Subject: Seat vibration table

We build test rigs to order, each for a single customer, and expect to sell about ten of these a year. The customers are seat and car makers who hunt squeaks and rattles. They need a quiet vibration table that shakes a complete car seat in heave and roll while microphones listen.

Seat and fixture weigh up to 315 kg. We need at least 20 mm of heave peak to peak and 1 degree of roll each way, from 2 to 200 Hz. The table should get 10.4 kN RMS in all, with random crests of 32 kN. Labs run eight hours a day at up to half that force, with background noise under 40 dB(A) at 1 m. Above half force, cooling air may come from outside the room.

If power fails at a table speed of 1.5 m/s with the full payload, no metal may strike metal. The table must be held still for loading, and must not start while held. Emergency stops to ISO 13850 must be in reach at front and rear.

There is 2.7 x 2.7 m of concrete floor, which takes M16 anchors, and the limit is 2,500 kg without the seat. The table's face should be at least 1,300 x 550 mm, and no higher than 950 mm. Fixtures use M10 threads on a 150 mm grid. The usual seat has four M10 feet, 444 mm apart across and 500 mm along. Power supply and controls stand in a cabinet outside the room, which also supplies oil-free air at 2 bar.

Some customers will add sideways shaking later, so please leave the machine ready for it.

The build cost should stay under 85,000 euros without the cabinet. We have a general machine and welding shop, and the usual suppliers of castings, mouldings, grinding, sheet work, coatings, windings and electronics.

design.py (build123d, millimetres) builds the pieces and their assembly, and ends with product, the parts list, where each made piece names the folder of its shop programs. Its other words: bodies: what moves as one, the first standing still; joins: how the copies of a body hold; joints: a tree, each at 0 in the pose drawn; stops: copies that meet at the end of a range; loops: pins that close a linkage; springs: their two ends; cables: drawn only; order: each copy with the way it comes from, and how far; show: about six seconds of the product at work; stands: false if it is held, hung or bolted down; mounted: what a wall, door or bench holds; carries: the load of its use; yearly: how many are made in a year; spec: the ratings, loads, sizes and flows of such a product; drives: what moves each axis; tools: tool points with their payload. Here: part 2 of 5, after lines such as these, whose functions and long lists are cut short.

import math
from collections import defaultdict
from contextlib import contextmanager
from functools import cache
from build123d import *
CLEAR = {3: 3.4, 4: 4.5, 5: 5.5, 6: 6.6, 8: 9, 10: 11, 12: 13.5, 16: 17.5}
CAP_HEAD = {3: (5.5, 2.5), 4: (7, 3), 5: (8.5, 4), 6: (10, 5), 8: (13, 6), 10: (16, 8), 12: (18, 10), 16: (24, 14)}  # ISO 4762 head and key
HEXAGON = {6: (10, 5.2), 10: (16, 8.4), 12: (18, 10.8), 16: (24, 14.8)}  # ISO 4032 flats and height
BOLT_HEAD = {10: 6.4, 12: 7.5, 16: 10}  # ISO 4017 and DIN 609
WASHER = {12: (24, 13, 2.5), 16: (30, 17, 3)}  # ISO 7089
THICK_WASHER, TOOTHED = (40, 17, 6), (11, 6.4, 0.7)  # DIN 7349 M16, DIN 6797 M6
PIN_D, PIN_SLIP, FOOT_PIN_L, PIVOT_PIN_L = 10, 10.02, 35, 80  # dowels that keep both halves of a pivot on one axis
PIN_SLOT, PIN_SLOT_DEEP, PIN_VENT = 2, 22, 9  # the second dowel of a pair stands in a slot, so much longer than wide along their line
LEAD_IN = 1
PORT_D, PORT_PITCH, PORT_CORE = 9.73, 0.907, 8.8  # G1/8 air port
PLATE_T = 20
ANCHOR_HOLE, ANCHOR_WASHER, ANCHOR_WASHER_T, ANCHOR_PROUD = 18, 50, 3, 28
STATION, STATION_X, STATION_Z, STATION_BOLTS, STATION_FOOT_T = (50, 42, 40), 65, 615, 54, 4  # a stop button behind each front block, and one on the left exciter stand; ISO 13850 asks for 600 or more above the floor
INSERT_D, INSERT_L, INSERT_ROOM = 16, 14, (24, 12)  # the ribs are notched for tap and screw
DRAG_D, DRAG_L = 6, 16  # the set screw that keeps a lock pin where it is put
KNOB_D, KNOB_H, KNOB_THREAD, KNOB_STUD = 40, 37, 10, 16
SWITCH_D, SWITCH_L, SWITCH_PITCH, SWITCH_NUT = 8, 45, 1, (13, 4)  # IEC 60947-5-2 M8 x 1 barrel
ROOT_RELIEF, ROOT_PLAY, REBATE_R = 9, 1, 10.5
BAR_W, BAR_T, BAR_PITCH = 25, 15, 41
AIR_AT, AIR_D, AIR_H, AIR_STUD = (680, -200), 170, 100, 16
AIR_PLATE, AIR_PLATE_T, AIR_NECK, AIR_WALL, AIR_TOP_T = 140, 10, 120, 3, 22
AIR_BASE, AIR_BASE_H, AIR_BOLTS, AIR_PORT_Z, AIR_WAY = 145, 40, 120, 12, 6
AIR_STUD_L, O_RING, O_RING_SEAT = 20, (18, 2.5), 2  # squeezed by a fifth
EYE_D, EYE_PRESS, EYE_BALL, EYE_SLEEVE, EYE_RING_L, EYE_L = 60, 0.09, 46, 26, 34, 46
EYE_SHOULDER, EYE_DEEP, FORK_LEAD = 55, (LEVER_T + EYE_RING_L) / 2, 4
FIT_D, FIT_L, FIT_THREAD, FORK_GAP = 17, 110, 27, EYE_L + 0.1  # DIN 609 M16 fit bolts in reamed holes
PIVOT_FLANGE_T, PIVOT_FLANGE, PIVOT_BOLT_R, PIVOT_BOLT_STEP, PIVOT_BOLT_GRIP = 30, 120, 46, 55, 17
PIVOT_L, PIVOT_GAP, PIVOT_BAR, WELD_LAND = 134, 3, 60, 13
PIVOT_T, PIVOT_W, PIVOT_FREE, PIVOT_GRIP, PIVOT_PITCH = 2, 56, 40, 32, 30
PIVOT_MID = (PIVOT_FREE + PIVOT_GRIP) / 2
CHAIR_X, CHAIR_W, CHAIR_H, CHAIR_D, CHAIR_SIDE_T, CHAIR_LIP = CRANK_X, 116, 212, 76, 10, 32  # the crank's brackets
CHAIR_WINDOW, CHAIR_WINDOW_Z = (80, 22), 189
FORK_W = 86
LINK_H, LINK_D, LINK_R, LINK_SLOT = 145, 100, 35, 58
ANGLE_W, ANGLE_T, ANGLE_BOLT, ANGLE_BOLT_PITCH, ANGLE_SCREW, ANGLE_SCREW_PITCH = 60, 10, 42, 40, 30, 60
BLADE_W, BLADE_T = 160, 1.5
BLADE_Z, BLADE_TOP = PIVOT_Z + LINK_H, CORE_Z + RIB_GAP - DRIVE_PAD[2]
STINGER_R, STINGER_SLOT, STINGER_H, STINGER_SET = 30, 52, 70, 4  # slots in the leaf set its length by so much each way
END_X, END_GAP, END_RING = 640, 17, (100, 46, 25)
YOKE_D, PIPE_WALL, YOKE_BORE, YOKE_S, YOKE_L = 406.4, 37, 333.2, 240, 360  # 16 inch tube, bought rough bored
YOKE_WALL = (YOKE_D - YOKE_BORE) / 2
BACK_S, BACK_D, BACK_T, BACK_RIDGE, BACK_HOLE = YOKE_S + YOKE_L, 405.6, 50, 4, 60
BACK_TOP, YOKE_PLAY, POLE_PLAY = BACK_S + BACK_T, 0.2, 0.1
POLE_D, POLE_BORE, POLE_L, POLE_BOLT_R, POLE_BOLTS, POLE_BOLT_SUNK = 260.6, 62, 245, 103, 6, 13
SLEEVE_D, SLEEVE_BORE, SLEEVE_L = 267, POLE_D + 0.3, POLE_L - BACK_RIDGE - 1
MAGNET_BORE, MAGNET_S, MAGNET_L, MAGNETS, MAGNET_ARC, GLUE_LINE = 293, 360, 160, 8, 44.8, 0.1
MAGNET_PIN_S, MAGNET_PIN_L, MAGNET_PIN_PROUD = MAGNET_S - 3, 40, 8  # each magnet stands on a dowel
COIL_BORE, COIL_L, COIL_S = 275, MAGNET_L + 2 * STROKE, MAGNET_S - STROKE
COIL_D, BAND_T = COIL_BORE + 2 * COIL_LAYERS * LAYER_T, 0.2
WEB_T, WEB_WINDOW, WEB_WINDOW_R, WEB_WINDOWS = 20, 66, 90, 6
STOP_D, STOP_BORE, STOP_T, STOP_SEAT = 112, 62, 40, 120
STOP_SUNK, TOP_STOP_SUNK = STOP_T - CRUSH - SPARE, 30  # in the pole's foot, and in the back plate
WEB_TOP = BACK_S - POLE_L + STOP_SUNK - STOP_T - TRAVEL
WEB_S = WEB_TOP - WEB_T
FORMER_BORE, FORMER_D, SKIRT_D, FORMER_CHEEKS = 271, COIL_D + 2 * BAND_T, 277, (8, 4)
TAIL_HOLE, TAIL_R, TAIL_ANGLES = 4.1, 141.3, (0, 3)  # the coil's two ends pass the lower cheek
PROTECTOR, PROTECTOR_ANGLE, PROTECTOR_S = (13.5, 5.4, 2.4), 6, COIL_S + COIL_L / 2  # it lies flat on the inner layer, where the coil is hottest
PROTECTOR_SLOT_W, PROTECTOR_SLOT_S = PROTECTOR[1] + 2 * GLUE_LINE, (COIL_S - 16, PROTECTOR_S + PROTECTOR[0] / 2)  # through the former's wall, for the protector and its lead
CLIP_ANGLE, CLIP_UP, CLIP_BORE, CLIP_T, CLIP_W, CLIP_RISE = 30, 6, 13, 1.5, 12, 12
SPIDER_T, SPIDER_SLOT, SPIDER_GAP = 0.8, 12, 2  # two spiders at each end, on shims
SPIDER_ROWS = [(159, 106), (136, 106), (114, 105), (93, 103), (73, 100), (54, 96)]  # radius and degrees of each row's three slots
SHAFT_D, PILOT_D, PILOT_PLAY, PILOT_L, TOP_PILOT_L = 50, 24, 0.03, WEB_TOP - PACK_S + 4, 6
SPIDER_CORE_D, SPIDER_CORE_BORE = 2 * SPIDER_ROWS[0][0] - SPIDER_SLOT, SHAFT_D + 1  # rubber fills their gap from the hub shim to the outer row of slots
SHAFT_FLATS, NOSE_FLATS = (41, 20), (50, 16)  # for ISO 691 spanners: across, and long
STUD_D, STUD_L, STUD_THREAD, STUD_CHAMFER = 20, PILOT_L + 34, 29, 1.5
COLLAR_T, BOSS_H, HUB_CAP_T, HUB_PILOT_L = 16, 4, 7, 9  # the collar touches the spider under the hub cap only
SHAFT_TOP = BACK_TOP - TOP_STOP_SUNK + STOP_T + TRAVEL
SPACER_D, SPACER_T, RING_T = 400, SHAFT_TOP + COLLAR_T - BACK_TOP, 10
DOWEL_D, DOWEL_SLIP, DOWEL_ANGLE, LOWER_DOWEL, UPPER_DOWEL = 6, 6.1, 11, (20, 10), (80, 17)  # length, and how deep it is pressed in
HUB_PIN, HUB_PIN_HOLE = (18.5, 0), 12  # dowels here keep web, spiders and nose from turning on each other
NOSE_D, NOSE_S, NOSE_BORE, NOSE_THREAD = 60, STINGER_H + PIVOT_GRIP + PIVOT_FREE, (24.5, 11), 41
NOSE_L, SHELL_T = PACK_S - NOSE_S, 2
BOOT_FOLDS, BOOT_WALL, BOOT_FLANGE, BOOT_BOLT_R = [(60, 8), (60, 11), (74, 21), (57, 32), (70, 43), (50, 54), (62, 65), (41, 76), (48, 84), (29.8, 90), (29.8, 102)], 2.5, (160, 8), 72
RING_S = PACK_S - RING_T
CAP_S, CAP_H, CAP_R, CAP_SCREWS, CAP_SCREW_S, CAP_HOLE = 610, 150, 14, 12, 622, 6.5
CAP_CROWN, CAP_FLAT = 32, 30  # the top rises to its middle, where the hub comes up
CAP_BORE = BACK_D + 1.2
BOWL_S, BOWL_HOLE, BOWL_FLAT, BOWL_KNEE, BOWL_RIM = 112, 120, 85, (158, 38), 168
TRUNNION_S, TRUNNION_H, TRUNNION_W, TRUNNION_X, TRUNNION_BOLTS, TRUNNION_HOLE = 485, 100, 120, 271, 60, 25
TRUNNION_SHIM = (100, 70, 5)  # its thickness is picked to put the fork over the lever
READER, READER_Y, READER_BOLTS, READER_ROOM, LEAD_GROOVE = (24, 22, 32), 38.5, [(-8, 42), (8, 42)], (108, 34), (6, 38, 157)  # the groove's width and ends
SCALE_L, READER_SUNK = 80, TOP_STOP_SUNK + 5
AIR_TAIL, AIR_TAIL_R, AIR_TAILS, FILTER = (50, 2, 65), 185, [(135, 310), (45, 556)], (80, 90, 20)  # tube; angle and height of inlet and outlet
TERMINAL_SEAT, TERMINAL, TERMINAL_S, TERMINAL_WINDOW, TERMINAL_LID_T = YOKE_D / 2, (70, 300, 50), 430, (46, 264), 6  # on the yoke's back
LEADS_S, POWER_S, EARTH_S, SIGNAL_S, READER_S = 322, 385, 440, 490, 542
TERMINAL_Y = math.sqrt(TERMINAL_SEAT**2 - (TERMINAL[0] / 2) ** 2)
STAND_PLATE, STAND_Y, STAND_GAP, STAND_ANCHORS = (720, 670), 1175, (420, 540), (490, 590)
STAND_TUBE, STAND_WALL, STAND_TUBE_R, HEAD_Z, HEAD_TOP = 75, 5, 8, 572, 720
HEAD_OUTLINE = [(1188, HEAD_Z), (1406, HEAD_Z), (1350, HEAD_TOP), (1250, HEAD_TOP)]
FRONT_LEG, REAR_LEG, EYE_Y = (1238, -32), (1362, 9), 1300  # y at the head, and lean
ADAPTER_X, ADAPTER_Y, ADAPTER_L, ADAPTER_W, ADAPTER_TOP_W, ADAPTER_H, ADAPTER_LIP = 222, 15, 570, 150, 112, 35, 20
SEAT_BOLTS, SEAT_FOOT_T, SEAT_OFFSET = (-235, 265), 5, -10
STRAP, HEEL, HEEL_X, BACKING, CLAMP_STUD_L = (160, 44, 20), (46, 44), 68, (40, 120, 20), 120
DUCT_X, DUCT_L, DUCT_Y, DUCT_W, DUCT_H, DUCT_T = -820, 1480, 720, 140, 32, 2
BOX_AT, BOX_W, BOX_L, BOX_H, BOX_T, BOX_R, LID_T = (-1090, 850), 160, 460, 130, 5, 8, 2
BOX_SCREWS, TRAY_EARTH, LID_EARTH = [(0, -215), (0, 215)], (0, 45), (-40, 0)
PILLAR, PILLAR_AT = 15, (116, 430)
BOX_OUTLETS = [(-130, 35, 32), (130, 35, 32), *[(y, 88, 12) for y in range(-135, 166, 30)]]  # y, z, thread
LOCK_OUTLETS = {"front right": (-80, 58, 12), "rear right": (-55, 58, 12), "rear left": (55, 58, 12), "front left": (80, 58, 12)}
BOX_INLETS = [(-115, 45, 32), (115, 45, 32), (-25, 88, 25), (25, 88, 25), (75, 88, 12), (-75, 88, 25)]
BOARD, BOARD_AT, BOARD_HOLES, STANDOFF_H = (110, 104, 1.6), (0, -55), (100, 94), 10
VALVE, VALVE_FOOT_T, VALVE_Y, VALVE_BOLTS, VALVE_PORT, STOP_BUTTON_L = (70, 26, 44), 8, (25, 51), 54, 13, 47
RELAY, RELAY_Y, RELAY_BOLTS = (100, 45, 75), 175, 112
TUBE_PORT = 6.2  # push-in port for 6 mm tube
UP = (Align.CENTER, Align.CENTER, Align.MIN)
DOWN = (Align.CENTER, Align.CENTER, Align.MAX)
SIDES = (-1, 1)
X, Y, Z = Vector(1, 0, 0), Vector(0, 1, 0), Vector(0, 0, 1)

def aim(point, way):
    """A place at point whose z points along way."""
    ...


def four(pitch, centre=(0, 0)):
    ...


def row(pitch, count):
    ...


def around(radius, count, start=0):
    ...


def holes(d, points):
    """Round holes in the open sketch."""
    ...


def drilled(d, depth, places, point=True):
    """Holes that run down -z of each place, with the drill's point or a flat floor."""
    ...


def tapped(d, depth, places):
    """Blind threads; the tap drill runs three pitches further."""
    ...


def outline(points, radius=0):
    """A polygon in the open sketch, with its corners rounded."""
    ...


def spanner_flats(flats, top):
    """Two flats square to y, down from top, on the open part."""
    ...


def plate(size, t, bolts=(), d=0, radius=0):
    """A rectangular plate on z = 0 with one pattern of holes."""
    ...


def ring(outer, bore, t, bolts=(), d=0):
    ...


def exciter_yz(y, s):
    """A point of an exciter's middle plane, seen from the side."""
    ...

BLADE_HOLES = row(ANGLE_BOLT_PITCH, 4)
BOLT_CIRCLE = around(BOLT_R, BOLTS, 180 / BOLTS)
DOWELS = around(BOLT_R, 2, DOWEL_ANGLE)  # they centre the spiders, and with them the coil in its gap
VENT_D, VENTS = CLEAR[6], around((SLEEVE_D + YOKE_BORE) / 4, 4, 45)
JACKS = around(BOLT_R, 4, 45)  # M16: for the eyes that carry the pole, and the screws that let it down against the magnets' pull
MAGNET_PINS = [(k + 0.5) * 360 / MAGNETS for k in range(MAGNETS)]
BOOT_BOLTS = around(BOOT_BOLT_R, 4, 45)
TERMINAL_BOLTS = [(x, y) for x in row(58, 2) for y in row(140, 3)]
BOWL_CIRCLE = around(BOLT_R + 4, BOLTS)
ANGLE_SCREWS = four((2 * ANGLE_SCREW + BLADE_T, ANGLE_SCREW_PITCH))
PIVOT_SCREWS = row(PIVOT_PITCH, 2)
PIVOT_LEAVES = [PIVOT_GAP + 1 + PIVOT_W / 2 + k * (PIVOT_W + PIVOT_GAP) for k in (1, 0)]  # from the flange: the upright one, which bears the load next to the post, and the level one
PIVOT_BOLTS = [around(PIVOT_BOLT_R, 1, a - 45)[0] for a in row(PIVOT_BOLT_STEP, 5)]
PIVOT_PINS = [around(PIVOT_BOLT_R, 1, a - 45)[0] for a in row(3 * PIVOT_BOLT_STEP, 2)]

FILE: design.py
def make_crank_upright():
    with BuildPart() as upright:
        with BuildSketch():
            Rectangle(CHAIR_W, CHAIR_H, align=(Align.CENTER, Align.MIN))
            with Locations((0, CHAIR_WINDOW_Z)):
                RectangleRounded(*CHAIR_WINDOW, 5, mode=Mode.SUBTRACT)
        extrude(amount=PLATE_T)
    return upright.part


def make_crank_gusset():
    with BuildPart() as gusset:
        with BuildSketch():
            outline([(0, 0), (CHAIR_D, 0), (CHAIR_D, CHAIR_LIP), (CHAIR_SIDE_T, CHAIR_H - CHAIR_LIP), (0, CHAIR_H - CHAIR_LIP)])
        extrude(amount=CHAIR_SIDE_T)
    return gusset.part


def make_crank_lip():
    return plate((CHAIR_W - 2 * CHAIR_SIDE_T, CHAIR_LIP), CHAIR_SIDE_T)


def leaf_threads(leaves):
    """One leaf lies on a pivot bar's top and one on its front; both faces are tapped for both, so that it has no hand."""
    tapped(12, 21, [p for x in leaves for k in PIVOT_SCREWS for p in ((x + k, PIVOT_MID, -PIVOT_T / 2), aim((x + k, PIVOT_T / 2, -PIVOT_MID), -Y))])


def make_pivot_seat():
    """The pivot's axis is x, and the welded end is at the origin. The leaves' faces begin behind the weld, and are cut after it."""
    with BuildPart() as seat:
        with BuildSketch(Plane.YZ):
            Rectangle(PIVOT_BAR, PIVOT_BAR, align=(Align.MIN, Align.MAX))
            Rectangle(PIVOT_FREE, PIVOT_FREE, mode=Mode.SUBTRACT)  # the leaves bend here
        extrude(amount=PIVOT_L - PIVOT_GAP)
        with BuildSketch(Plane.YZ.offset(WELD_LAND)):
            Rectangle(2 * PIVOT_BAR, PIVOT_T)
            Rectangle(PIVOT_T, 2 * PIVOT_BAR)
        extrude(amount=PIVOT_L, mode=Mode.SUBTRACT)
        leaf_threads([PIVOT_L - x for x in PIVOT_LEAVES])
    return seat.part


def make_pivot_block():
    """The moving bar and its flange, milled in one; the origin is on the flange's face."""
    with BuildPart() as block:
        with BuildSketch(Plane.YZ):
            with Locations((PIVOT_BAR, -PIVOT_BAR)):
                Rectangle(PIVOT_BAR - PIVOT_T / 2, PIVOT_BAR - PIVOT_T / 2, align=(Align.MAX, Align.MIN))
        extrude(amount=PIVOT_L - WELD_LAND)
        for plane in (Plane.XY, Plane.XZ):  # the leaves bend here
            with BuildSketch(plane):
                RectangleRounded(2 * PIVOT_L, PIVOT_FREE, REBATE_R, align=(Align.MIN, Align.CENTER))
            extrude(amount=PIVOT_FREE / 2, both=True, mode=Mode.SUBTRACT)
        Box(PIVOT_FLANGE_T, PIVOT_FLANGE, PIVOT_FLANGE, align=(Align.MAX, Align.CENTER, Align.CENTER))
        bolts = [aim((0, -y, -z), X) for y, z in PIVOT_BOLTS]
        drilled(CLEAR[12], PIVOT_FLANGE_T, bolts, point=False)
        drilled(20, PIVOT_FLANGE_T - PIVOT_BOLT_GRIP, bolts, point=False)
        first, second = [(-y, -z) for y, z in PIVOT_PINS]
        for d, pin in ((PIN_SLIP, first), (PIN_VENT, second)):
            drilled(d, PIVOT_FLANGE_T, [aim((0, *pin), X)], point=False)
        with BuildSketch(Plane.YZ.offset(-PIVOT_FLANGE_T)):
            with Locations(second):
                SlotCenterToCenter(PIN_SLOT, PIN_SLIP, rotation=45)  # along the dowels' line
        extrude(amount=PIN_SLOT_DEEP, mode=Mode.SUBTRACT)
        leaf_threads(PIVOT_LEAVES)
    return block.part


def make_pivot_leaf():
    return plate((PIVOT_W, PIVOT_FREE + 2 * PIVOT_GRIP), PIVOT_T, four((PIVOT_PITCH, 2 * PIVOT_MID)), CLEAR[12], 2)


def make_pivot_clamp():
    return plate((PIVOT_W, PIVOT_GRIP), BAR_T, [(x, 0) for x in PIVOT_SCREWS], CLEAR[12])


def cheek_line(radius, depth, slot):
    """A fork's rounded end: from the slot's floor along a tangent, round the pin, and back."""
    angle = math.atan2(slot, depth / 2) - math.acos(radius / math.hypot(slot, depth / 2))
    y, z = radius * math.cos(angle), radius * math.sin(angle)
    return [(depth / 2, slot), (y, z), (0, -radius), (-y, z), (-depth / 2, slot)]


def fork_body(radius, depth, height, slot):
    """A clevis about x at the origin; both cheeks are reamed in one pass for the fit bolt."""
    cheek = cheek_line(radius, depth, slot)
    with BuildPart() as part:
        with BuildSketch(Plane.YZ):
            with BuildLine():
                Polyline(cheek[3], cheek[4], (-depth / 2, height), (depth / 2, height), cheek[0], cheek[1])
                ThreePointArc(*cheek[1:4])
            make_face()
        extrude(amount=FORK_W / 2, both=True)
        with Locations((0, 0, slot)):
            Box(FORK_GAP, 2 * depth, 2 * height, align=DOWN, mode=Mode.SUBTRACT)
        with BuildSketch(Plane.XZ):  # the mouth leads the bearing's sleeve in
            with Locations((0, -radius)):
                Trapezoid(FORK_GAP + 2 * FORK_LEAD, FORK_LEAD, 45, align=(Align.CENTER, Align.MIN))
        extrude(amount=depth, both=True, mode=Mode.SUBTRACT)
        drilled(FIT_D, FORK_W, [aim((FORK_W / 2, 0, 0), X)], point=False)
        with Locations(*[aim((s * FORK_W / 2, 0, 0), s * X) for s in SIDES]):
            Cone(FIT_D / 2, FIT_D / 2 + LEAD_IN, LEAD_IN, align=DOWN, mode=Mode.SUBTRACT)
    return part.part


def make_drive_link():
    with BuildPart() as link:
        add(fork_body(LINK_R, LINK_D, LINK_H, LINK_SLOT))
        tapped(10, 23, [(x, y, LINK_H) for x, y in ANGLE_SCREWS])
    return link.part


def make_blade_angle():
    with BuildPart() as angle:
        with BuildSketch(Plane.XZ):
            outline([(0, 0), (ANGLE_W, 0), (ANGLE_W, ANGLE_T), (ANGLE_T, ANGLE_T), (ANGLE_T, ANGLE_W), (0, ANGLE_W)])
        extrude(amount=BLADE_W / 2, both=True)
        drilled(CLEAR[10], ANGLE_T, [(ANGLE_SCREW, s * ANGLE_SCREW_PITCH / 2, ANGLE_T) for s in SIDES], point=False)
        drilled(CLEAR[10], ANGLE_T, [aim((ANGLE_T, y, ANGLE_BOLT), X) for y in BLADE_HOLES], point=False)
    return angle.part


def make_drive_blade():
    height = BLADE_TOP - BLADE_Z
    return plate((BLADE_W, height - 2), BLADE_T, [(y, s * (height / 2 - ANGLE_BOLT)) for y in BLADE_HOLES for s in SIDES], CLEAR[10], 2)


def make_stinger_fork():
    with BuildPart() as stinger:
        add(fork_body(STINGER_R, 2 * STINGER_R, STINGER_H + PIVOT_GRIP, STINGER_SLOT))
        with Locations((0, PIVOT_T / 2, STINGER_H - STINGER_SET)):
            Box(2 * FORK_W, 2 * STINGER_R, 2 * PIVOT_GRIP, align=(Align.CENTER, Align.MAX, Align.MIN), mode=Mode.SUBTRACT)  # seat of the leaf
        drilled(12, STINGER_R, [aim((x, PIVOT_T / 2, STINGER_H + PIVOT_GRIP / 2), -Y) for x in PIVOT_SCREWS], point=False)
    return stinger.part


def make_stinger_leaf():
    with BuildPart() as leaf:
        with BuildSketch():
            with Locations((0, -LEAD_IN / 2)):
                RectangleRounded(PIVOT_W, PIVOT_FREE + 2 * PIVOT_GRIP - LEAD_IN, 2)
            holes(CLEAR[12], [(x, PIVOT_MID) for x in PIVOT_SCREWS])
            with Locations(*[(x, -PIVOT_MID) for x in PIVOT_SCREWS]):
                SlotCenterToCenter(2 * STINGER_SET, CLEAR[12], rotation=90, mode=Mode.SUBTRACT)
        extrude(amount=PIVOT_T)
    return leaf.part


# ================================================================ exciters
def radial(angle, radius, s):
    """A place round an exciter's axis, looking outward."""
    x, y = around(radius, 1, angle)[0]
    return aim((x, y, s), (x, y, 0))


def make_yoke():
    """No machine here holds it: the tube comes rough bored,
    and is ground to size once it is welded and stress relieved"""
    back = lambda x, s: aim((x, TERMINAL_SEAT, s - YOKE_S), Y)
    with BuildPart() as yoke:
        add(ring(YOKE_D, YOKE_BORE, YOKE_L))
        tapped(10, 29, [(x, y, YOKE_L) for x, y in BOLT_CIRCLE])
        tapped(8, 18, [aim((x, y, 0), -Z) for x, y in BOLT_CIRCLE])
        drilled(DOWEL_D, LOWER_DOWEL[1] + 2, [aim((x, y, 0), -Z) for x, y in DOWELS])
        drilled(DOWEL_D, YOKE_WALL + 5, [radial(angle, YOKE_D / 2, MAGNET_PIN_S - YOKE_S) for angle in MAGNET_PINS], point=False)
        drilled(AIR_TAIL[0], YOKE_WALL + 5, [radial(angle, YOKE_D / 2, s - YOKE_S) for angle, s in AIR_TAILS], point=False)
        for d, s in ((25, LEADS_S), (12, READER_S)):  # glands
            drilled(d, YOKE_WALL + 5, [back(0, s)], point=False)
        tapped(5, 15, [back(x, TERMINAL_S + y) for x, y in TERMINAL_BOLTS])
        tapped(6, 14, [back(0, EARTH_S)])
    return yoke.part


def make_air_tail():
    d, wall, length = AIR_TAIL
    return ring(d, d - 2 * wall, length)


def make_terminal_frame():
    with BuildPart() as frame:
        with BuildSketch():
            Rectangle(*TERMINAL[:2])
            SlotOverall(*TERMINAL_WINDOW[::-1], rotation=90, mode=Mode.SUBTRACT)
            holes(CLEAR[5], TERMINAL_BOLTS)
        extrude(amount=TERMINAL[2])
        with Locations(aim((0, 0, -TERMINAL_Y), Y)):
            Cylinder(TERMINAL_SEAT, 2 * TERMINAL[1], mode=Mode.SUBTRACT)  # it sits on the yoke
    return frame.part


def make_terminal_lid():
    """Both sockets are screwed into it before they are wired; the leads' slack lies in the frame."""
    with BuildPart() as lid:
        with BuildSketch():
            Rectangle(*TERMINAL[:2])
            holes(CLEAR[5], TERMINAL_BOLTS)
            for d, s in ((32, POWER_S), (16, SIGNAL_S)):
                holes(d, [(0, s - TERMINAL_S)])
        extrude(amount=TERMINAL_LID_T)
    return lid.part


def trunnion_outline(stock=0):
    with BuildSketch() as shape:
        with Locations((stock, 0)):
            Rectangle(TRUNNION_X + stock, TRUNNION_W, align=(Align.MAX, Align.CENTER))
        holes(YOKE_D, [(-TRUNNION_X, 0)])
    return shape.sketch


def make_trunnion():
    with BuildPart() as trunnion:
        extrude(trunnion_outline(), amount=TRUNNION_H)
        tapped(16, 39, [aim((0, s * TRUNNION_BOLTS / 2, TRUNNION_H / 2), X) for s in SIDES])
        tapped(16, 29, [((YOKE_D / 2 - TRUNNION_X) / 2, 0, TRUNNION_H)])  # for a lifting eye
    return trunnion.part


def make_trunnion_shim():
    return plate(TRUNNION_SHIM[:2], TRUNNION_SHIM[2], [(y, 0) for y in row(TRUNNION_BOLTS, 2)], CLEAR[16], 3)

def make_back_plate():
    with BuildPart() as back:
        with BuildSketch():  # one ridge centres both yoke and pole
            Circle((YOKE_BORE - YOKE_PLAY) / 2)
            holes(POLE_D + POLE_PLAY, [(0, 0)])
        extrude(amount=-BACK_RIDGE)
        chamfer(back.edges().group_by(Axis.Z)[0], LEAD_IN)
        Cylinder(BACK_D / 2, BACK_T, align=UP)
        chamfer(back.edges().group_by(Axis.Z)[-1], 2 * LEAD_IN)
        top = lambda points: [(x, y, BACK_T) for x, y in points]
        for d, points in ((BACK_HOLE, [(0, 0)]), (CLEAR[10], BOLT_CIRCLE), (CLEAR[12], around(POLE_BOLT_R, POLE_BOLTS)), (CLEAR[4], READER_BOLTS), (16, JACKS)):
            drilled(d, BACK_T, top(points), point=False)
        drilled(STOP_SEAT, TOP_STOP_SUNK, top([(0, 0)]), point=False)
        drilled(8, READER_SUNK, top(READER_BOLTS), point=False)
        drilled(20, POLE_BOLT_SUNK, top(around(POLE_BOLT_R, POLE_BOLTS)), point=False)
        drilled(VENT_D, BACK_T + BACK_RIDGE, top(VENTS), point=False)  # the room under the cap breathes here
        drilled(DOWEL_D, UPPER_DOWEL[1] + 2, top(DOWELS))
        tapped(5, 11, [radial(k * 360 / CAP_SCREWS, BACK_D / 2, CAP_SCREW_S - BACK_S) for k in range(CAP_SCREWS)])
        width, start, end = LEAD_GROOVE  # for the encoder's lead
        with BuildSketch(Plane.XY.offset(width)):
            SlotCenterPoint((0, (start + end) / 2), (0, end), width)
        extrude(amount=-width - BACK_RIDGE, mode=Mode.SUBTRACT)
    return back.part


def make_centre_pole():
    with BuildPart() as pole:
        add(ring(POLE_D, POLE_BORE, POLE_L))
        chamfer(pole.edges().filter_by(GeomType.CIRCLE).group_by(SortBy.RADIUS)[-1], LEAD_IN)
        drilled(*READER_ROOM, [(0, 0, POLE_L)], point=False)
        drilled(STOP_SEAT, STOP_SUNK, [aim((0, 0, 0), -Z)], point=False)
        tapped(12, 27, [(x, y, POLE_L) for x, y in around(POLE_BOLT_R, POLE_BOLTS)])
    return pole.part


def make_shorting_sleeve():
    """Its eddy current cancels the coil's own field, which would else heat the iron and weaken one half wave. Bored for a glue line on the plated pole."""
    with BuildPart() as sleeve:
        add(ring(SLEEVE_D, SLEEVE_BORE, SLEEVE_L))
        chamfer(sleeve.edges().filter_by(GeomType.CIRCLE).group_by(SortBy.RADIUS)[0], LEAD_IN)
    return sleeve.part


def make_magnet():
    with BuildPart() as magnet:
        with BuildSketch(Plane.XZ):
            with Locations((MAGNET_BORE / 2, 0)):
                Rectangle((YOKE_BORE - MAGNET_BORE) / 2 - GLUE_LINE, MAGNET_L, align=Align.MIN)
        revolve(axis=Axis.Z, revolution_arc=MAGNET_ARC)
    return magnet.part


def spider_slots(first_row=0):
    """Rows of three slots in the open sketch, each row over the bridges of the next."""
    for row, (radius, arc) in enumerate(SPIDER_ROWS[first_row:], first_row):
        for middle in range(60 * (row % 2), 360, 120):
            SlotArc(Edge.make_circle(radius, start_angle=middle - arc / 2, end_angle=middle + arc / 2), SPIDER_SLOT, mode=Mode.SUBTRACT)


def make_spider():
    """Its six rows of slots share the stroke evenly."""
    with BuildPart() as spider:
        with BuildSketch():
            Circle(SPACER_D / 2)
            holes(PILOT_D, [(0, 0)])
            holes(CLEAR[10], BOLT_CIRCLE)
            holes(DOWEL_SLIP, [DOWELS[0], HUB_PIN])
            with Locations(DOWELS[1]):
                SlotCenterToCenter(PIN_SLOT, DOWEL_SLIP, rotation=DOWEL_ANGLE, mode=Mode.SUBTRACT)  # along the dowels' line
            spider_slots()
        extrude(amount=SPIDER_T)
    return spider.part


def make_spider_core():
    """Damping rubber between the two spiders of a pair, 70 Shore A with a loss factor of 0.2 or more when warm: it is sheared as their rings bend."""
    with BuildPart() as core:
        with BuildSketch():
            Circle(SPIDER_CORE_D / 2)
            holes(SPIDER_CORE_BORE, [(0, 0)])
            spider_slots(first_row=1)
        extrude(amount=SPIDER_GAP)
    return core.part


def spider_ring(t):
    with BuildPart() as part:
        add(ring(SPACER_D, YOKE_BORE, t, BOLT_CIRCLE, CLEAR[10]))
        drilled(CLEAR[DOWEL_D], t, [(x, y, t) for x, y in DOWELS], point=False)
    return part.part


def make_spacer_ring():
    return spider_ring(SPACER_T)


def make_rim_shim():
    return spider_ring(SPIDER_GAP)


def make_hub_shim():
    return ring(SHAFT_D, PILOT_D + 0.2, SPIDER_GAP, [HUB_PIN], DOWEL_SLIP)


def make_upper_ring():
    return spider_ring(RING_T)


def make_lower_ring():
    with BuildPart() as lower:
        add(ring(YOKE_D, YOKE_BORE, RING_T, BOWL_CIRCLE, 5))
        drilled(CLEAR[DOWEL_D], RING_T, [(-x, y, RING_T) for x, y in DOWELS], point=False)
        with Locations(*[(x, y, RING_T) for x, y in BOLT_CIRCLE]):
            CounterSinkHole(CLEAR[8] / 2, 18 / 2, counter_sink_angle=90)
    return lower.part


BOWL_H = RING_S - BOWL_S


def bowl_line():
    """The bowl's inner face, from its hole to the rim of its flange."""
    with BuildLine() as line:
        FilletPolyline((BOWL_HOLE / 2, SHELL_T), (BOWL_FLAT, SHELL_T), BOWL_KNEE, (BOWL_RIM, BOWL_H), (YOKE_D / 2, BOWL_H), radius=10)
    return line.wire()


def cap_line():
    """The cap's inner face, lying on its back."""
    with BuildLine() as line:
        FilletPolyline((0, SHELL_T), (CAP_FLAT, SHELL_T), (CAP_BORE / 2, SHELL_T + CAP_CROWN), (CAP_BORE / 2, CAP_H), radius=CAP_R)
    return line.wire()


def spun_wall(line):
    """The section of a spun shell: its inner face, thickened outward."""
    with BuildSketch(Plane.XZ) as wall:
        with BuildLine():
            add(line)
            offset(amount=SHELL_T, side=Side.RIGHT)
        make_face()
    return wall.sketch


def make_exciter_bowl():
    with BuildPart() as bowl:
        revolve(spun_wall(bowl_line()), axis=Axis.Z)
        drilled(CLEAR[5], SHELL_T, [(x, y, BOWL_H) for x, y in BOWL_CIRCLE], point=False)
        drilled(CLEAR[5], SHELL_T, [(x, y, SHELL_T) for x, y in BOOT_BOLTS], point=False)
    return bowl.part


def make_exciter_cap():
    outer = CAP_BORE / 2 + SHELL_T
    with BuildPart() as cap:
        revolve(spun_wall(cap_line()), axis=Axis.Z)
        drilled(CAP_HOLE, 2 * SHELL_T, [aim((x, y, CAP_S + CAP_H - CAP_SCREW_S), (x, y, 0)) for x, y in around(outer, CAP_SCREWS)], point=False)
    return cap.part


def make_armature_shaft():
    """Its lower pilot centres web and lower spiders; the upper one centres the collar, and through the hub cap the upper spiders."""
    length, pilot = SHAFT_TOP - WEB_TOP, (PILOT_D - PILOT_PLAY) / 2
    with BuildPart() as shaft:
        Cylinder(SHAFT_D / 2, length, align=UP)
        Cylinder(pilot, length + TOP_PILOT_L, align=UP)
        Cylinder(pilot, PILOT_L, align=DOWN)
        Cylinder(STUD_D / 2, STUD_L, align=DOWN)
        rims = shaft.edges().filter_by(GeomType.CIRCLE)
        pilots = rims.filter_by(lambda e: abs(e.radius - pilot) < 0.01).sort_by(Axis.Z)
        chamfer([pilots[0], pilots[-1]], LEAD_IN / 2)
        chamfer(shaft.edges().filter_by(GeomType.CIRCLE).sort_by(Axis.Z)[0], STUD_CHAMFER)
        spanner_flats(SHAFT_FLATS, length)
        tapped(12, 27, [(0, 0, length + TOP_PILOT_L)])
    return shaft.part


def make_armature_nose():
    with BuildPart() as nose:
        Cylinder(NOSE_D / 2, NOSE_L, align=UP)
        chamfer(nose.edges().sort_by(Axis.Z)[-1], LEAD_IN)
        with Locations((0, PIVOT_T / 2, PIVOT_GRIP)):
            Box(2 * NOSE_D, NOSE_D, 2 * PIVOT_GRIP, align=(Align.CENTER, Align.MAX, Align.MAX), mode=Mode.SUBTRACT)  # seat of the leaf
        drilled(12, NOSE_D, [aim((x, PIVOT_T / 2, PIVOT_GRIP / 2), -Y) for x in PIVOT_SCREWS], point=False)
        drilled(*NOSE_BORE, [(0, 0, NOSE_L)], point=False)
        tapped(STUD_D, NOSE_THREAD, [(0, 0, NOSE_L)])
        drilled(DOWEL_SLIP, HUB_PIN_HOLE, [(*HUB_PIN, NOSE_L)])
        spanner_flats(NOSE_FLATS, NOSE_L)
    return nose.part


def make_hub_spacer():
    return ring(NOSE_D - 2 * LEAD_IN, PILOT_D + 0.2, WEB_S - YOKE_S, [HUB_PIN], DOWEL_D)


def make_stop_collar():
    with BuildPart() as collar:
        Cylinder(STOP_D / 2, COLLAR_T - BOSS_H, align=UP)
        Cylinder(SHAFT_D / 2, COLLAR_T, align=UP)
        Hole(PILOT_D / 2)
    return collar.part


def make_hub_cap():
    with BuildPart() as cap:
        Cylinder(SHAFT_D / 2, HUB_CAP_T, align=UP)
        Cylinder((PILOT_D - PILOT_PLAY) / 2, HUB_PILOT_L, align=DOWN)
        chamfer(cap.edges().sort_by(Axis.Z)[0], LEAD_IN / 2)
        with Locations((0, 0, HUB_CAP_T)):
            CounterSinkHole(CLEAR[12] / 2, 27 / 2, counter_sink_angle=90)
    return cap.part


WEB_D = FORMER_BORE - 2 * GLUE_LINE


def make_armature_web():
    with BuildPart() as web:
        add(ring(WEB_D, PILOT_D, WEB_T, around(WEB_WINDOW_R, WEB_WINDOWS), WEB_WINDOW))
        chamfer(web.edges().filter_by(GeomType.CIRCLE).group_by(SortBy.RADIUS)[-1], LEAD_IN)
        tapped(4, 10, [radial(CLIP_ANGLE, WEB_D / 2, CLIP_UP)])
        drilled(DOWEL_SLIP, HUB_PIN_HOLE, [aim((*HUB_PIN, 0), -Z)])
    return web.part


def protector_plane(radius, s):
    """It looks outward from an exciter's axis, and its x runs along that axis."""
    x, y = around(radius, 1, PROTECTOR_ANGLE)[0]
    return Plane((x, y, s), x_dir=Z, z_dir=(x, y, 0))


def make_coil_former():
    """An insulating spool of class H glass-epoxy tube: the coil is wound between its cheeks, with a PTFE strip in the protector's slot."""
    low, high = FORMER_CHEEKS
    start, end = PROTECTOR_SLOT_S
    seat = COIL_S - WEB_S
    with BuildPart() as former:
        Cylinder(SKIRT_D / 2, seat, align=UP)
        with Locations((0, 0, seat - low)):
            Cylinder(FORMER_D / 2, low + COIL_L + high, align=UP)
        Hole(FORMER_BORE / 2)
        with Locations((0, 0, seat)):
            add(ring(FORMER_D + 1, COIL_BORE, COIL_L), mode=Mode.SUBTRACT)
        drilled(TAIL_HOLE, low, [(*around(TAIL_R, 1, angle)[0], seat) for angle in TAIL_ANGLES], point=False)
        with BuildSketch(protector_plane(FORMER_D / 2, (start + end) / 2 - WEB_S)):
            SlotCenterToCenter(end - start, PROTECTOR_SLOT_W)
        extrude(amount=FORMER_BORE - FORMER_D, mode=Mode.SUBTRACT)
        drilled(CLEAR[4], SKIRT_D - FORMER_BORE, [radial(CLIP_ANGLE, SKIRT_D / 2, CLIP_UP)], point=False)
    return former.part


def make_drive_coil():
    """Two layers with glass cloth between them, so that both ends lie at the bottom. They are wound on the former in wet epoxy,
    banded with glass tape and cured solid. The turns are drawn as one ring"""
    return ring(COIL_D, COIL_BORE, COIL_L)


def make_stand_plate():
    with BuildPart() as base:
        with BuildSketch():
            RectangleRounded(*STAND_PLATE, 5)
            with Locations((0, -STAND_PLATE[1] / 2)):
                RectangleRounded(STAND_GAP[0], 2 * STAND_GAP[1], 30, mode=Mode.SUBTRACT)  # room for the lever's tail
            holes(ANCHOR_HOLE, four(STAND_ANCHORS))
        extrude(amount=PLATE_T)
    return base.part


def leg_length(lean):
    return (HEAD_Z - PLATE_T) / math.cos(math.radians(lean))


def stand_leg(lean):
    """A square tube down -z from the origin, both ends mitred alike."""
    length = leg_length(lean)
    with BuildPart() as leg:
        with BuildSketch(Plane.XY.offset(STAND_TUBE)):
            RectangleRounded(STAND_TUBE, STAND_TUBE, STAND_TUBE_R)
            RectangleRounded(STAND_TUBE - 2 * STAND_WALL, STAND_TUBE - 2 * STAND_WALL, STAND_TUBE_R - STAND_WALL, mode=Mode.SUBTRACT)
        extrude(amount=-length - 2 * STAND_TUBE)
        split(bisect_by=Plane.XY.rotated((-lean, 0, 0)), keep=Keep.BOTTOM)
        split(bisect_by=Plane((0, 0, -length), z_dir=Plane.XY.rotated((-lean, 0, 0)).z_dir), keep=Keep.TOP)
        drilled(6, 2 * STAND_WALL, [aim((0, STAND_TUBE / 2, -length / 2), Y)], point=False)  # weld vent
    return leg.part


def make_front_leg():
    return stand_leg(FRONT_LEG[1])


def make_rear_leg():
    return stand_leg(REAR_LEG[1])


def head_seat():
    """Where a stop station sits on a head's rear edge, in the head's own frame: its x runs up the edge, and its button stands over the top."""
    low, high = [Vector(y - EYE_Y, z - HEAD_Z, STAND_TUBE / 2) for y, z in HEAD_OUTLINE[1:3]]
    up = (high - low).normalized()
    return Location(Plane(origin=high - up * (STATION[0] / 2), x_dir=up, z_dir=up.cross(Z)))


def make_stand_head():
    with BuildPart() as head:
        with BuildSketch():
            outline([(y - EYE_Y, z - HEAD_Z) for y, z in HEAD_OUTLINE])
            holes(TRUNNION_HOLE, [(y - EYE_Y, z - HEAD_Z) for y, z in (exciter_yz(s * TRUNNION_BOLTS / 2, TRUNNION_S + TRUNNION_H / 2) for s in SIDES)])
        extrude(amount=STAND_TUBE)
        tapped(16, 31, [aim((0, HEAD_TOP - HEAD_Z, STAND_TUBE / 2), Y)])
        tapped(4, 10, [head_seat() * Location((0, y, 0)) for y in row(STATION_BOLTS, 2)])  # all heads are alike; one takes the rear stop station
    return head.part


# ================================================================ seat fixture
def make_seat_adapter():
    with BuildPart() as adapter:
        Box(ADAPTER_L, ADAPTER_W, ADAPTER_LIP, align=UP)
        Box(ADAPTER_L, ADAPTER_TOP_W, ADAPTER_H, align=UP)
        tapped(10, 23, [(y - ADAPTER_Y, 0, ADAPTER_H) for y in SEAT_BOLTS])
    return adapter.part


def make_clamp_strap():
    with BuildPart() as strap:
        with BuildSketch():
            RectangleRounded(*STRAP[:2], 3)
            holes(CLEAR[12], [(0, 0)])
        extrude(amount=STRAP[2])
    return strap.part


def make_clamp_heel():
    return plate(HEEL, ADAPTER_LIP, radius=3)


def make_backing_bar():
    return plate(BACKING[:2], BACKING[2], [(0, 0)], 12, 3)


# ================================================================ duct and junction box
def channel(width, height, t, radius, length):
    """A bent U along y, open upward, standing on z = 0."""
    with BuildPart() as part:
        with BuildSketch(Plane.XZ) as section:
            Rectangle(width, height, align=(Align.CENTER, Align.MIN))
            fillet(section.vertices().group_by(Axis.Y)[0], radius + t)
            with Locations((0, t + height)):
                RectangleRounded(width - 2 * t, 2 * height, radius, mode=Mode.SUBTRACT)
        extrude(amount=length / 2, both=True)
    return part.part


def make_cable_duct():
    return channel(DUCT_W, DUCT_H, DUCT_T, DUCT_T, DUCT_L)


BOARD_POINTS = four(BOARD_HOLES[::-1], BOARD_AT)
VALVE_POINTS = [(s * VALVE_BOLTS / 2, y) for y in VALVE_Y for s in SIDES]
RELAY_POINTS = [(x, RELAY_Y) for x in row(RELAY_BOLTS, 2)]


def make_box_tray():
    with BuildPart() as tray:
        add(channel(BOX_W, BOX_H, BOX_T, BOX_R, BOX_L))
        for side, wall in ((1, [*BOX_OUTLETS, *LOCK_OUTLETS.values()]), (-1, BOX_INLETS)):
            for y, z, d in wall:
                drilled(d, BOX_T, [aim((side * BOX_W / 2, y, z), side * X)], point=False)
        drilled(CLEAR[6], BOX_T, [aim((-BOX_W / 2, *TRAY_EARTH), -X), *[(x, y, BOX_T) for x, y in BOX_SCREWS]], point=False)
        drilled(3, BOX_T, [(x, y, BOX_T) for x, y in BOARD_POINTS], point=False)
        drilled(4, BOX_T, [(x, y, BOX_T) for x, y in VALVE_POINTS + RELAY_POINTS], point=False)
    return tray.part


LID_L, LID_H = BOX_L + 2 * (2 * LID_T + 0.5), BOX_H + LID_T - 1


def make_box_lid():
    """Drawn on its back, its length along x."""
    with BuildPart() as lid:
        add(channel(LID_L, LID_H, LID_T, LID_T, BOX_W))
        drilled(CLEAR[5], LID_T, [(x, y, LID_T) for x, y in four(PILLAR_AT[::-1])], point=False)
        drilled(CLEAR[6], LID_T, [(*LID_EARTH[::-1], LID_T)], point=False)
    return lid.part


def make_box_pillar():
    with BuildPart() as pillar:
        Box(PILLAR, PILLAR, BOX_H - BOX_T, align=UP)
        tapped(5, 12, [(0, 0, BOX_H - BOX_T)])
    return pillar.part


def make_interlock_board():
    return plate(BOARD[:2], BOARD[2], four(BOARD_HOLES), 3.2)


# ================================================================ bought parts
@cache
def make_cap_screw(d, length):
    head, key = CAP_HEAD.get(d, (1.5 * d, 17))
    with BuildPart() as screw:
        Cylinder(head / 2, d, align=UP)
        chamfer(screw.edges().sort_by(Axis.Z)[-1], d / 10)
        Cylinder(d / 2, length, align=DOWN)
        with BuildSketch(Plane.XY.offset(d)):
            RegularPolygon(key / 2, 6, major_radius=False)
        extrude(amount=-0.55 * d, mode=Mode.SUBTRACT)
    return screw.part


@cache
def make_countersunk_screw(d, length):
    with BuildPart() as screw:
        Cone(d / 2, 1.12 * d, 0.62 * d, align=DOWN)
        Cylinder(d / 2, length, align=DOWN)
        with BuildSketch():
            RegularPolygon((d / 2 + 1) / 2, 6, major_radius=False)
        extrude(amount=-3, mode=Mode.SUBTRACT)
    return screw.part


def make_button_screw(d=5, length=10):
    with BuildPart() as screw:
        Cylinder(0.95 * d, 0.55 * d, align=UP)
        fillet(screw.edges().sort_by(Axis.Z)[-1], 0.45 * d)
        Cylinder(d / 2, length, align=DOWN)
        with BuildSketch(Plane.XY.offset(0.55 * d)):
            RegularPolygon(3 / 2, 6, major_radius=False)
        extrude(amount=-1.6, mode=Mode.SUBTRACT)
    return screw.part


def hexagon(flats, height, z=0):
    """A hexagon prism in the open part."""
    with BuildSketch(Plane.XY.offset(z), mode=Mode.PRIVATE) as section:
        RegularPolygon(flats / 2, 6, major_radius=False)
    extrude(section.sketch, amount=height)


def make_hexagon_bolt(d, length):
    with BuildPart() as bolt:
        hexagon(HEXAGON[d][0], BOLT_HEAD[d])
        Cylinder(d / 2, length, align=DOWN)
    return bolt.part


def make_nut(d):
    with BuildPart() as nut:
        hexagon(*HEXAGON[d])
        Hole(d / 2)
    return nut.part


def make_lock_nut(d):
    with BuildPart() as nut:
        add(make_nut(d))
        with Locations((0, 0, HEXAGON[d][1])):
            Cone(0.7 * d, 0.6 * d, 0.3 * d, align=UP)
        Hole(d / 2)
    return nut.part


def make_fit_bolt():
    with BuildPart() as bolt:
        add(make_hexagon_bolt(16, FIT_L))
        Cylinder(FIT_D / 2, FIT_L - FIT_THREAD - 2, align=DOWN)
        with Locations((0, 0, FIT_THREAD - FIT_L)):
            Cone(16 / 2, FIT_D / 2, 2, align=UP)
    return bolt.part


def make_washer(d):
    return ring(*WASHER[d])


def make_thick_washer():
    return ring(*THICK_WASHER)


def make_toothed_washer():
    return ring(*TOOTHED)  # without its teeth


def make_drag_screw():
    with BuildPart() as screw:
        Cylinder(DRAG_D / 2, DRAG_L - 2, align=DOWN)
        Cylinder(DRAG_D / 3, DRAG_L, align=DOWN)
        with BuildSketch():
            RegularPolygon(3 / 2, 6, major_radius=False)
        extrude(amount=-4, mode=Mode.SUBTRACT)
    return screw.part


def make_box_screw():
    return make_cap_screw(6, BOX_T)  # drawn down to the floor


def make_o_ring():
    with BuildPart() as seal:
        Torus(sum(O_RING) / 2, O_RING[1] / 2)
    return seal.part


def make_stud(d=12, length=CLAMP_STUD_L):
    with BuildPart() as stud:
        Cylinder(d / 2, length, align=DOWN)
    return stud.part


def make_dowel(d, length):
    with BuildPart() as dowel:
        Cylinder(d / 2, length, align=UP)
        chamfer(dowel.edges().filter_by(GeomType.CIRCLE), 0.5)
    return dowel.part


def make_floor_anchor():
    return make_stud(16, PLATE_T + ANCHOR_PROUD)  # drawn down to the floor; the part in the concrete is left off


def make_anchor_washer():
    return ring(ANCHOR_WASHER, 17, ANCHOR_WASHER_T)


def make_table_insert():
    return ring(INSERT_D, 10, INSERT_L)


def make_eye_bolt(outer=63, inner=35, height=62):
    wire = (outer - inner) / 2
    with BuildPart() as bolt:
        Cylinder(16 / 2, 27, align=DOWN)
        Cylinder(inner / 2, 5.4, align=UP)
        with Locations((0, 0, 5.4)):
            Cone(0.49 * inner, 0.28 * wire, 6.6, align=UP)
        with Locations(Location((0, 0, height - outer / 2), (90, 0, 0))):
            Torus((outer - wire) / 2, wire / 2)
    return bolt.part


def make_ball_knob():
    with BuildPart() as knob:
        with Locations((0, 0, KNOB_H - KNOB_D / 2)):
            Sphere(KNOB_D / 2)
        split(bisect_by=Plane.XY)
        Cylinder(KNOB_THREAD / 2, KNOB_STUD + 3, align=UP, mode=Mode.SUBTRACT)
    return knob.part


def make_air_spring():
    """The bellows on its lower bead plate."""
    neck, lip, top = AIR_NECK / 2, AIR_PLATE_T, AIR_H - AIR_TOP_T
    fold, belly = top - 12, (top - 12 + lip) / 2
    with BuildPart() as spring:
        with BuildSketch(Plane.XZ):
            with BuildLine():
                Polyline((neck - AIR_WALL, lip + AIR_WALL), (neck - AIR_WALL, lip), (0, lip), (0, 0), (AIR_PLATE / 2, 0), (AIR_PLATE / 2, lip), (neck, lip))
                ThreePointArc((neck, lip), (AIR_D / 2, belly), (neck, fold))
                Polyline((neck, fold), (neck, top), (neck - AIR_WALL, top), (neck - AIR_WALL, fold - AIR_WALL))
                ThreePointArc((neck - AIR_WALL, fold - AIR_WALL), (AIR_D / 2 - AIR_WALL, belly), (neck - AIR_WALL, lip + AIR_WALL))
            make_face()
        revolve(axis=Axis.Z)
        Cylinder(AIR_STUD / 2, AIR_STUD_L, align=DOWN)
        Hole(AIR_WAY / 2)
    return spring.part


def make_air_spring_top():
    with BuildPart() as top:
        Cylinder(AIR_NECK / 2 + 2, AIR_TOP_T, align=UP)
        drilled(12, AIR_TOP_T - 3, [(0, 0, AIR_TOP_T)], point=False)
    return top.part


def make_air_fitting():
    with BuildPart() as fitting:
        hexagon(13, 5)
        Cylinder(11.8 / 2, 19, align=UP)
        Cylinder(PORT_D / 2, 6, align=DOWN)
        Hole(4.5 / 2)
        drilled(TUBE_PORT, 15, [(0, 0, 19)], point=False)
    return fitting.part


def make_air_tee():
    with BuildPart() as tee:
        hexagon(13, 5)
        Cylinder(11.8 / 2 - 0.5, 20, align=UP)
        Cylinder(PORT_D / 2, 6, align=DOWN)
        with Locations(aim((0, 0, 20), Y)):
            Cylinder(11.8 / 2, 42)
            Cylinder(TUBE_PORT / 2, 42, mode=Mode.SUBTRACT)
        drilled(4.5, 26, [aim((0, 0, -6), -Z)], point=False)
    return tee.part


def make_eye_outer():
    """The rubber between ring and sleeve is drawn as a ball seat"""
    with BuildPart() as outer:
        Cylinder((EYE_D + EYE_PRESS) / 2, EYE_RING_L)
        chamfer(outer.edges().filter_by(GeomType.CIRCLE), LEAD_IN)
        Sphere(EYE_BALL / 2 + 0.05, mode=Mode.SUBTRACT)
    return outer.part


def make_eye_inner():
    with BuildPart() as inner:
        Sphere(EYE_BALL / 2)
        Cylinder(EYE_BALL, 36, mode=Mode.INTERSECT)
        Cylinder(EYE_SLEEVE / 2, EYE_L)
        Hole(FIT_D / 2)
        chamfer(inner.edges().group_by(Axis.Z)[0] + inner.edges().group_by(Axis.Z)[-1], LEAD_IN / 2)
    return inner.part


def make_encoder_scale():
    return ring(SHAFT_D + 3, SHAFT_D + 0.1, SCALE_L)


def make_encoder_head():
    with BuildPart() as head:
        Box(*READER, align=DOWN)
        drilled(4, 12, [(x, y - READER_Y, 0) for x, y in READER_BOLTS], point=False)
    return head.part


def make_coil_protector():
    with BuildPart() as protector:
        Box(*PROTECTOR, align=DOWN)
    return protector.part


def make_stop_buffer():
    return ring(STOP_D, STOP_BORE, STOP_T)


def make_table_buffer():
    return ring(*END_RING)


def make_lock_switch():
    """Its sensing face is at the origin."""
    return make_stud(SWITCH_D, SWITCH_L)


def make_switch_nut():
    with BuildPart() as nut:
        hexagon(*SWITCH_NUT)
        Hole(SWITCH_D / 2)
    return nut.part


def make_coil_band():
    return ring(FORMER_D, COIL_D, COIL_L)


def make_lead_clip():
    """Its screw is on z, and its eye lies along x."""
    outer = CLIP_BORE / 2 + CLIP_T
    with BuildPart() as clip:
        with BuildSketch(Plane.YZ):
            with Locations((CLIP_RISE, 0)):
                Rectangle(CLIP_RISE + 5, CLIP_T, align=(Align.MAX, Align.MIN))
            with Locations((CLIP_RISE, outer)):
                Circle(outer)
            holes(CLIP_BORE - 0.2, [(CLIP_RISE, outer)])
        extrude(amount=CLIP_W / 2, both=True)
        drilled(CLEAR[4], CLIP_T, [(0, 0, CLIP_T)], point=False)
    return clip.part


def make_dust_boot():
    """A bellows with a tapped flange; the clamp on its cuff is drawn as part of it"""
    cuff, top = BOOT_FOLDS[-1]
    with BuildPart() as boot:
        with BuildSketch(Plane.XZ):
            outline(BOOT_FOLDS + [(r + BOOT_WALL, z) for r, z in BOOT_FOLDS[::-1]])
            with Locations((cuff, top - 2)):
                Rectangle(BOOT_WALL + 1, 9, align=(Align.MIN, Align.MAX))
        revolve(axis=Axis.Z)
        add(ring(BOOT_FLANGE[0], BOWL_HOLE, BOOT_FLANGE[1], BOOT_BOLTS, 5))
    return boot.part


def make_accelerometer():
    with BuildPart() as sensor:
        hexagon(14, 5)
        Cylinder(13 / 2, 22, align=UP)
        Cylinder(5 / 2, 6, align=DOWN)
    return sensor.part


@cache
def make_gland(d, height):
    flats, bore = {12: (15, 7), 25: (30, 17.5), 32: (41, 25.5)}[d]
    with BuildPart() as gland:
        hexagon(flats, 4)
        Cylinder(d / 2, height, align=UP)
        hexagon(flats, height / 2, z=height / 3)
        Cylinder(d / 2, 8, align=DOWN)
        Hole(bore / 2)
    return gland.part


@cache
def make_socket(d):
    """A keyed panel socket with a threaded tail."""
    with BuildPart() as socket:
        hexagon(d + 6, 5)
        Cylinder(d / 2 + 1, 20, align=UP)
        Cylinder(d / 2, 16, align=DOWN)
        drilled(d - 5, 14, [(0, 0, 20)], point=False)
        with Locations((0, d / 2 - 3, 6)):
            Box(2.5, 3, 12, align=UP)
    return socket.part


def make_drive_plug():
    with BuildPart() as plug:
        Cylinder(42 / 2, 24, align=UP)
        Cylinder(34 / 2, 60, align=UP)
        with Locations((0, 0, 72)):
            Cylinder(38 / 2, 20, align=DOWN)  # the cable's clamp nut
        drilled(34, 12, [aim((0, 0, 0), -Z)], point=False)
    return plug.part


def make_air_filter():
    d, length, neck = FILTER
    with BuildPart() as element:
        Cylinder(AIR_TAIL[0] / 2 + 4, neck, align=UP)
        with Locations((0, 0, neck)):
            Cylinder(d / 2, length - neck, align=UP)
        drilled(AIR_TAIL[0], length - 8, [aim((0, 0, 0), -Z)], point=False)
    return element.part


def make_blanking_plug():
    with BuildPart() as plug:
        Cylinder((TUBE_PORT + 0.04) / 2, 12, align=DOWN)
        Cylinder(8 / 2, 10, align=UP)
    return plug.part


def make_levelling_valve():
    with BuildPart() as valve:
        Box(*VALVE[:2], VALVE_FOOT_T, align=UP)
        Box(VALVE_BOLTS - 12, VALVE[1], VALVE[2], align=UP)
        drilled(CLEAR[4], VALVE_FOOT_T, [(s * VALVE_BOLTS / 2, 0, VALVE_FOOT_T) for s in SIDES], point=False)
        drilled(TUBE_PORT, 12, [(s * VALVE_PORT, 0, VALVE[2]) for s in SIDES], point=False)
    return valve.part


def make_air_inlet():
    with BuildPart() as union:
        hexagon(17, 5)
        Cylinder(12 / 2, 14, align=UP)
        Cylinder(12 / 2, 16, align=DOWN)
        Hole(TUBE_PORT / 2)
    return union.part


def make_stop_button():
    with BuildPart() as button:
        Cylinder(29.5 / 2, 11, align=UP)
        Cylinder(22 / 2, 20, align=UP)
        with Locations((0, 0, 20)):
            Cylinder(40 / 2, 19, align=UP)
        fillet(button.edges().sort_by(Axis.Z)[-1], 9)
        Cylinder(22 / 2, STOP_BUTTON_L, align=DOWN)
    return button.part

def make_station_case():
    """It stands on its back, z = 0, and takes the button at its +x end."""
    length, width, height = STATION
    with BuildPart() as case:
        add(plate((length, STATION_BOLTS + 12), STATION_FOOT_T, [(0, y) for y in row(STATION_BOLTS, 2)], CLEAR[4], 4))
        Box(length, width, height, align=UP)
        drilled(22, STOP_BUTTON_L, [aim((length / 2, 0, height / 2), X)], point=False)
    return case.part


def make_safety_relay():
    with BuildPart() as relay:
        add(plate((RELAY_BOLTS + 12, RELAY[1]), VALVE_FOOT_T, [(x, 0) for x in row(RELAY_BOLTS, 2)], CLEAR[4]))
        Box(*RELAY, align=UP)
    return relay.part


def make_standoff():
    with BuildPart() as standoff:
        hexagon(5.5, STANDOFF_H)
        Cylinder(3 / 2, BOX_T, align=DOWN)
        drilled(3, 7, [(0, 0, STANDOFF_H)], point=False)
    return standoff.part


# ================================================================ M12 signal connectors, as sold; the socket screws into the terminal lid without its nut
SIGNAL_SOCKET_SPOTS = [(1.945, 1.945), (-1.945, 1.945), (-1.945, -1.945), (1.945, -1.945), (0, 0)]  # contacts' places, x and y
SIGNAL_SOCKET_PIND = 1  # pin diameter of the plug
SIGNAL_SOCKET_KEYS = [90]  # keyways round the insert, only indicated
SIGNAL_SOCKET_RIBS = []  # ribs round the insert in place of keyways (B), only indicated
SIGNAL_SOCKET_KEYW = 0.9  # width of keyway or rib, only indicated
SIGNAL_SOCKET_MATE = 12  # inner thread, which takes the screw of a cable plug with pins, pitch 1 mm
SIGNAL_SOCKET_CORE = 8.4  # insert diameter
SIGNAL_SOCKET_DEEP = 9  # depth of the room for the plug
SIGNAL_SOCKET_THREAD = 16  # thread in the panel
SIGNAL_SOCKET_FACE = 4  # front end above the seat
SIGNAL_SOCKET_TAIL = 15  # housing behind the seat
SIGNAL_SOCKET_CUP = 4  # length of the solder ends
SIGNAL_SOCKET_L = 23  # length overall
SIGNAL_SOCKET_FLANGE = 20  # flange diameter
SIGNAL_SOCKET_FZ = 0  # where the flange begins
SIGNAL_SOCKET_FT = 4  # flange thickness


def make_signal_socket_shell():
    with BuildPart() as shell:
        with Locations((0, 0, -SIGNAL_SOCKET_TAIL)):
            Cylinder(SIGNAL_SOCKET_THREAD / 2, SIGNAL_SOCKET_TAIL + SIGNAL_SOCKET_FACE, align=(Align.CENTER, Align.CENTER, Align.MIN))
        with Locations((0, 0, SIGNAL_SOCKET_FZ)):
            Cylinder(SIGNAL_SOCKET_FLANGE / 2, SIGNAL_SOCKET_FT, align=(Align.CENTER, Align.CENTER, Align.MIN))
        chamfer(shell.faces().sort_by(Axis.Z)[-1].edges(), 0.4)
        Cylinder(SIGNAL_SOCKET_MATE / 2, 3 * SIGNAL_SOCKET_L, mode=Mode.SUBTRACT)
    return shell.part


def make_signal_socket_insert():
    with BuildPart() as insert:
        with Locations((0, 0, -SIGNAL_SOCKET_TAIL)):
            Cylinder(SIGNAL_SOCKET_MATE / 2 - 0.03, SIGNAL_SOCKET_TAIL + SIGNAL_SOCKET_FACE - SIGNAL_SOCKET_DEEP, align=(Align.CENTER, Align.CENTER, Align.MIN))
            Cylinder(SIGNAL_SOCKET_CORE / 2, SIGNAL_SOCKET_TAIL + SIGNAL_SOCKET_FACE - 0.5, align=(Align.CENTER, Align.CENTER, Align.MIN))
        for turn in SIGNAL_SOCKET_KEYS:  # keyways of the coding
            with Locations(Location((0, 0, SIGNAL_SOCKET_FACE), (0, 0, turn)) * Location((SIGNAL_SOCKET_CORE / 2, 0, 0))):
                Box(0.7, SIGNAL_SOCKET_KEYW, 2 * SIGNAL_SOCKET_DEEP, mode=Mode.SUBTRACT)
        for turn in SIGNAL_SOCKET_RIBS:  # coding B has a rib instead, so that no A plug enters
            with Locations(Location((0, 0, SIGNAL_SOCKET_FACE - 0.5 - SIGNAL_SOCKET_DEEP / 2), (0, 0, turn)) * Location((SIGNAL_SOCKET_CORE / 2, 0, 0))):
                Box(1.2, SIGNAL_SOCKET_KEYW, SIGNAL_SOCKET_DEEP)
        with Locations(*SIGNAL_SOCKET_SPOTS):
            Cylinder(SIGNAL_SOCKET_PIND / 2 + 0.23, 3 * SIGNAL_SOCKET_L, mode=Mode.SUBTRACT)
    return insert.part


def make_signal_socket_contacts():
    with BuildPart() as contacts:
        with BuildSketch(Plane.XY.offset(-SIGNAL_SOCKET_TAIL - SIGNAL_SOCKET_CUP)):
            with Locations(*SIGNAL_SOCKET_SPOTS):
                Circle(SIGNAL_SOCKET_PIND / 2 + 0.2)
        extrude(amount=SIGNAL_SOCKET_L - 0.8)
        for z, depth in ((SIGNAL_SOCKET_FACE - 0.8, -SIGNAL_SOCKET_DEEP), (-SIGNAL_SOCKET_TAIL - SIGNAL_SOCKET_CUP, SIGNAL_SOCKET_CUP - 0.8)):  # for the plug's pins, and for the solder
            with BuildSketch(Plane.XY.offset(z)):
                with Locations(*SIGNAL_SOCKET_SPOTS):
                    Circle(SIGNAL_SOCKET_PIND / 2 + 0.02)
            extrude(amount=depth, mode=Mode.SUBTRACT)
    return contacts.part


SIGNAL_PLUG_SPOTS = [(1.945, 1.945), (-1.945, 1.945), (-1.945, -1.945), (1.945, -1.945), (0, 0)]  # pins' places, x and y
SIGNAL_PLUG_PIND = 1  # pin diameter
SIGNAL_PLUG_THREAD = 12  # ring's outside thread, pitch 1 mm; a plug with pins screws into its socket
SIGNAL_PLUG_REACH = 8.5  # thread length
SIGNAL_PLUG_RINGD = 20  # grip diameter of the ring
SIGNAL_PLUG_RINGL = 14  # ring length
SIGNAL_PLUG_CUPD = 10  # diameter of the cup round the pins
SIGNAL_PLUG_CORE = 8.7  # bore of the cup
SIGNAL_PLUG_BODY = 19  # body diameter
SIGNAL_PLUG_TURN = 26  # from the front end to the bend
SIGNAL_PLUG_ANGLE = 0  # bend
SIGNAL_PLUG_ARM = 29  # from the bend to the cable's end
SIGNAL_PLUG_CABLE = 6.5  # thickest cable
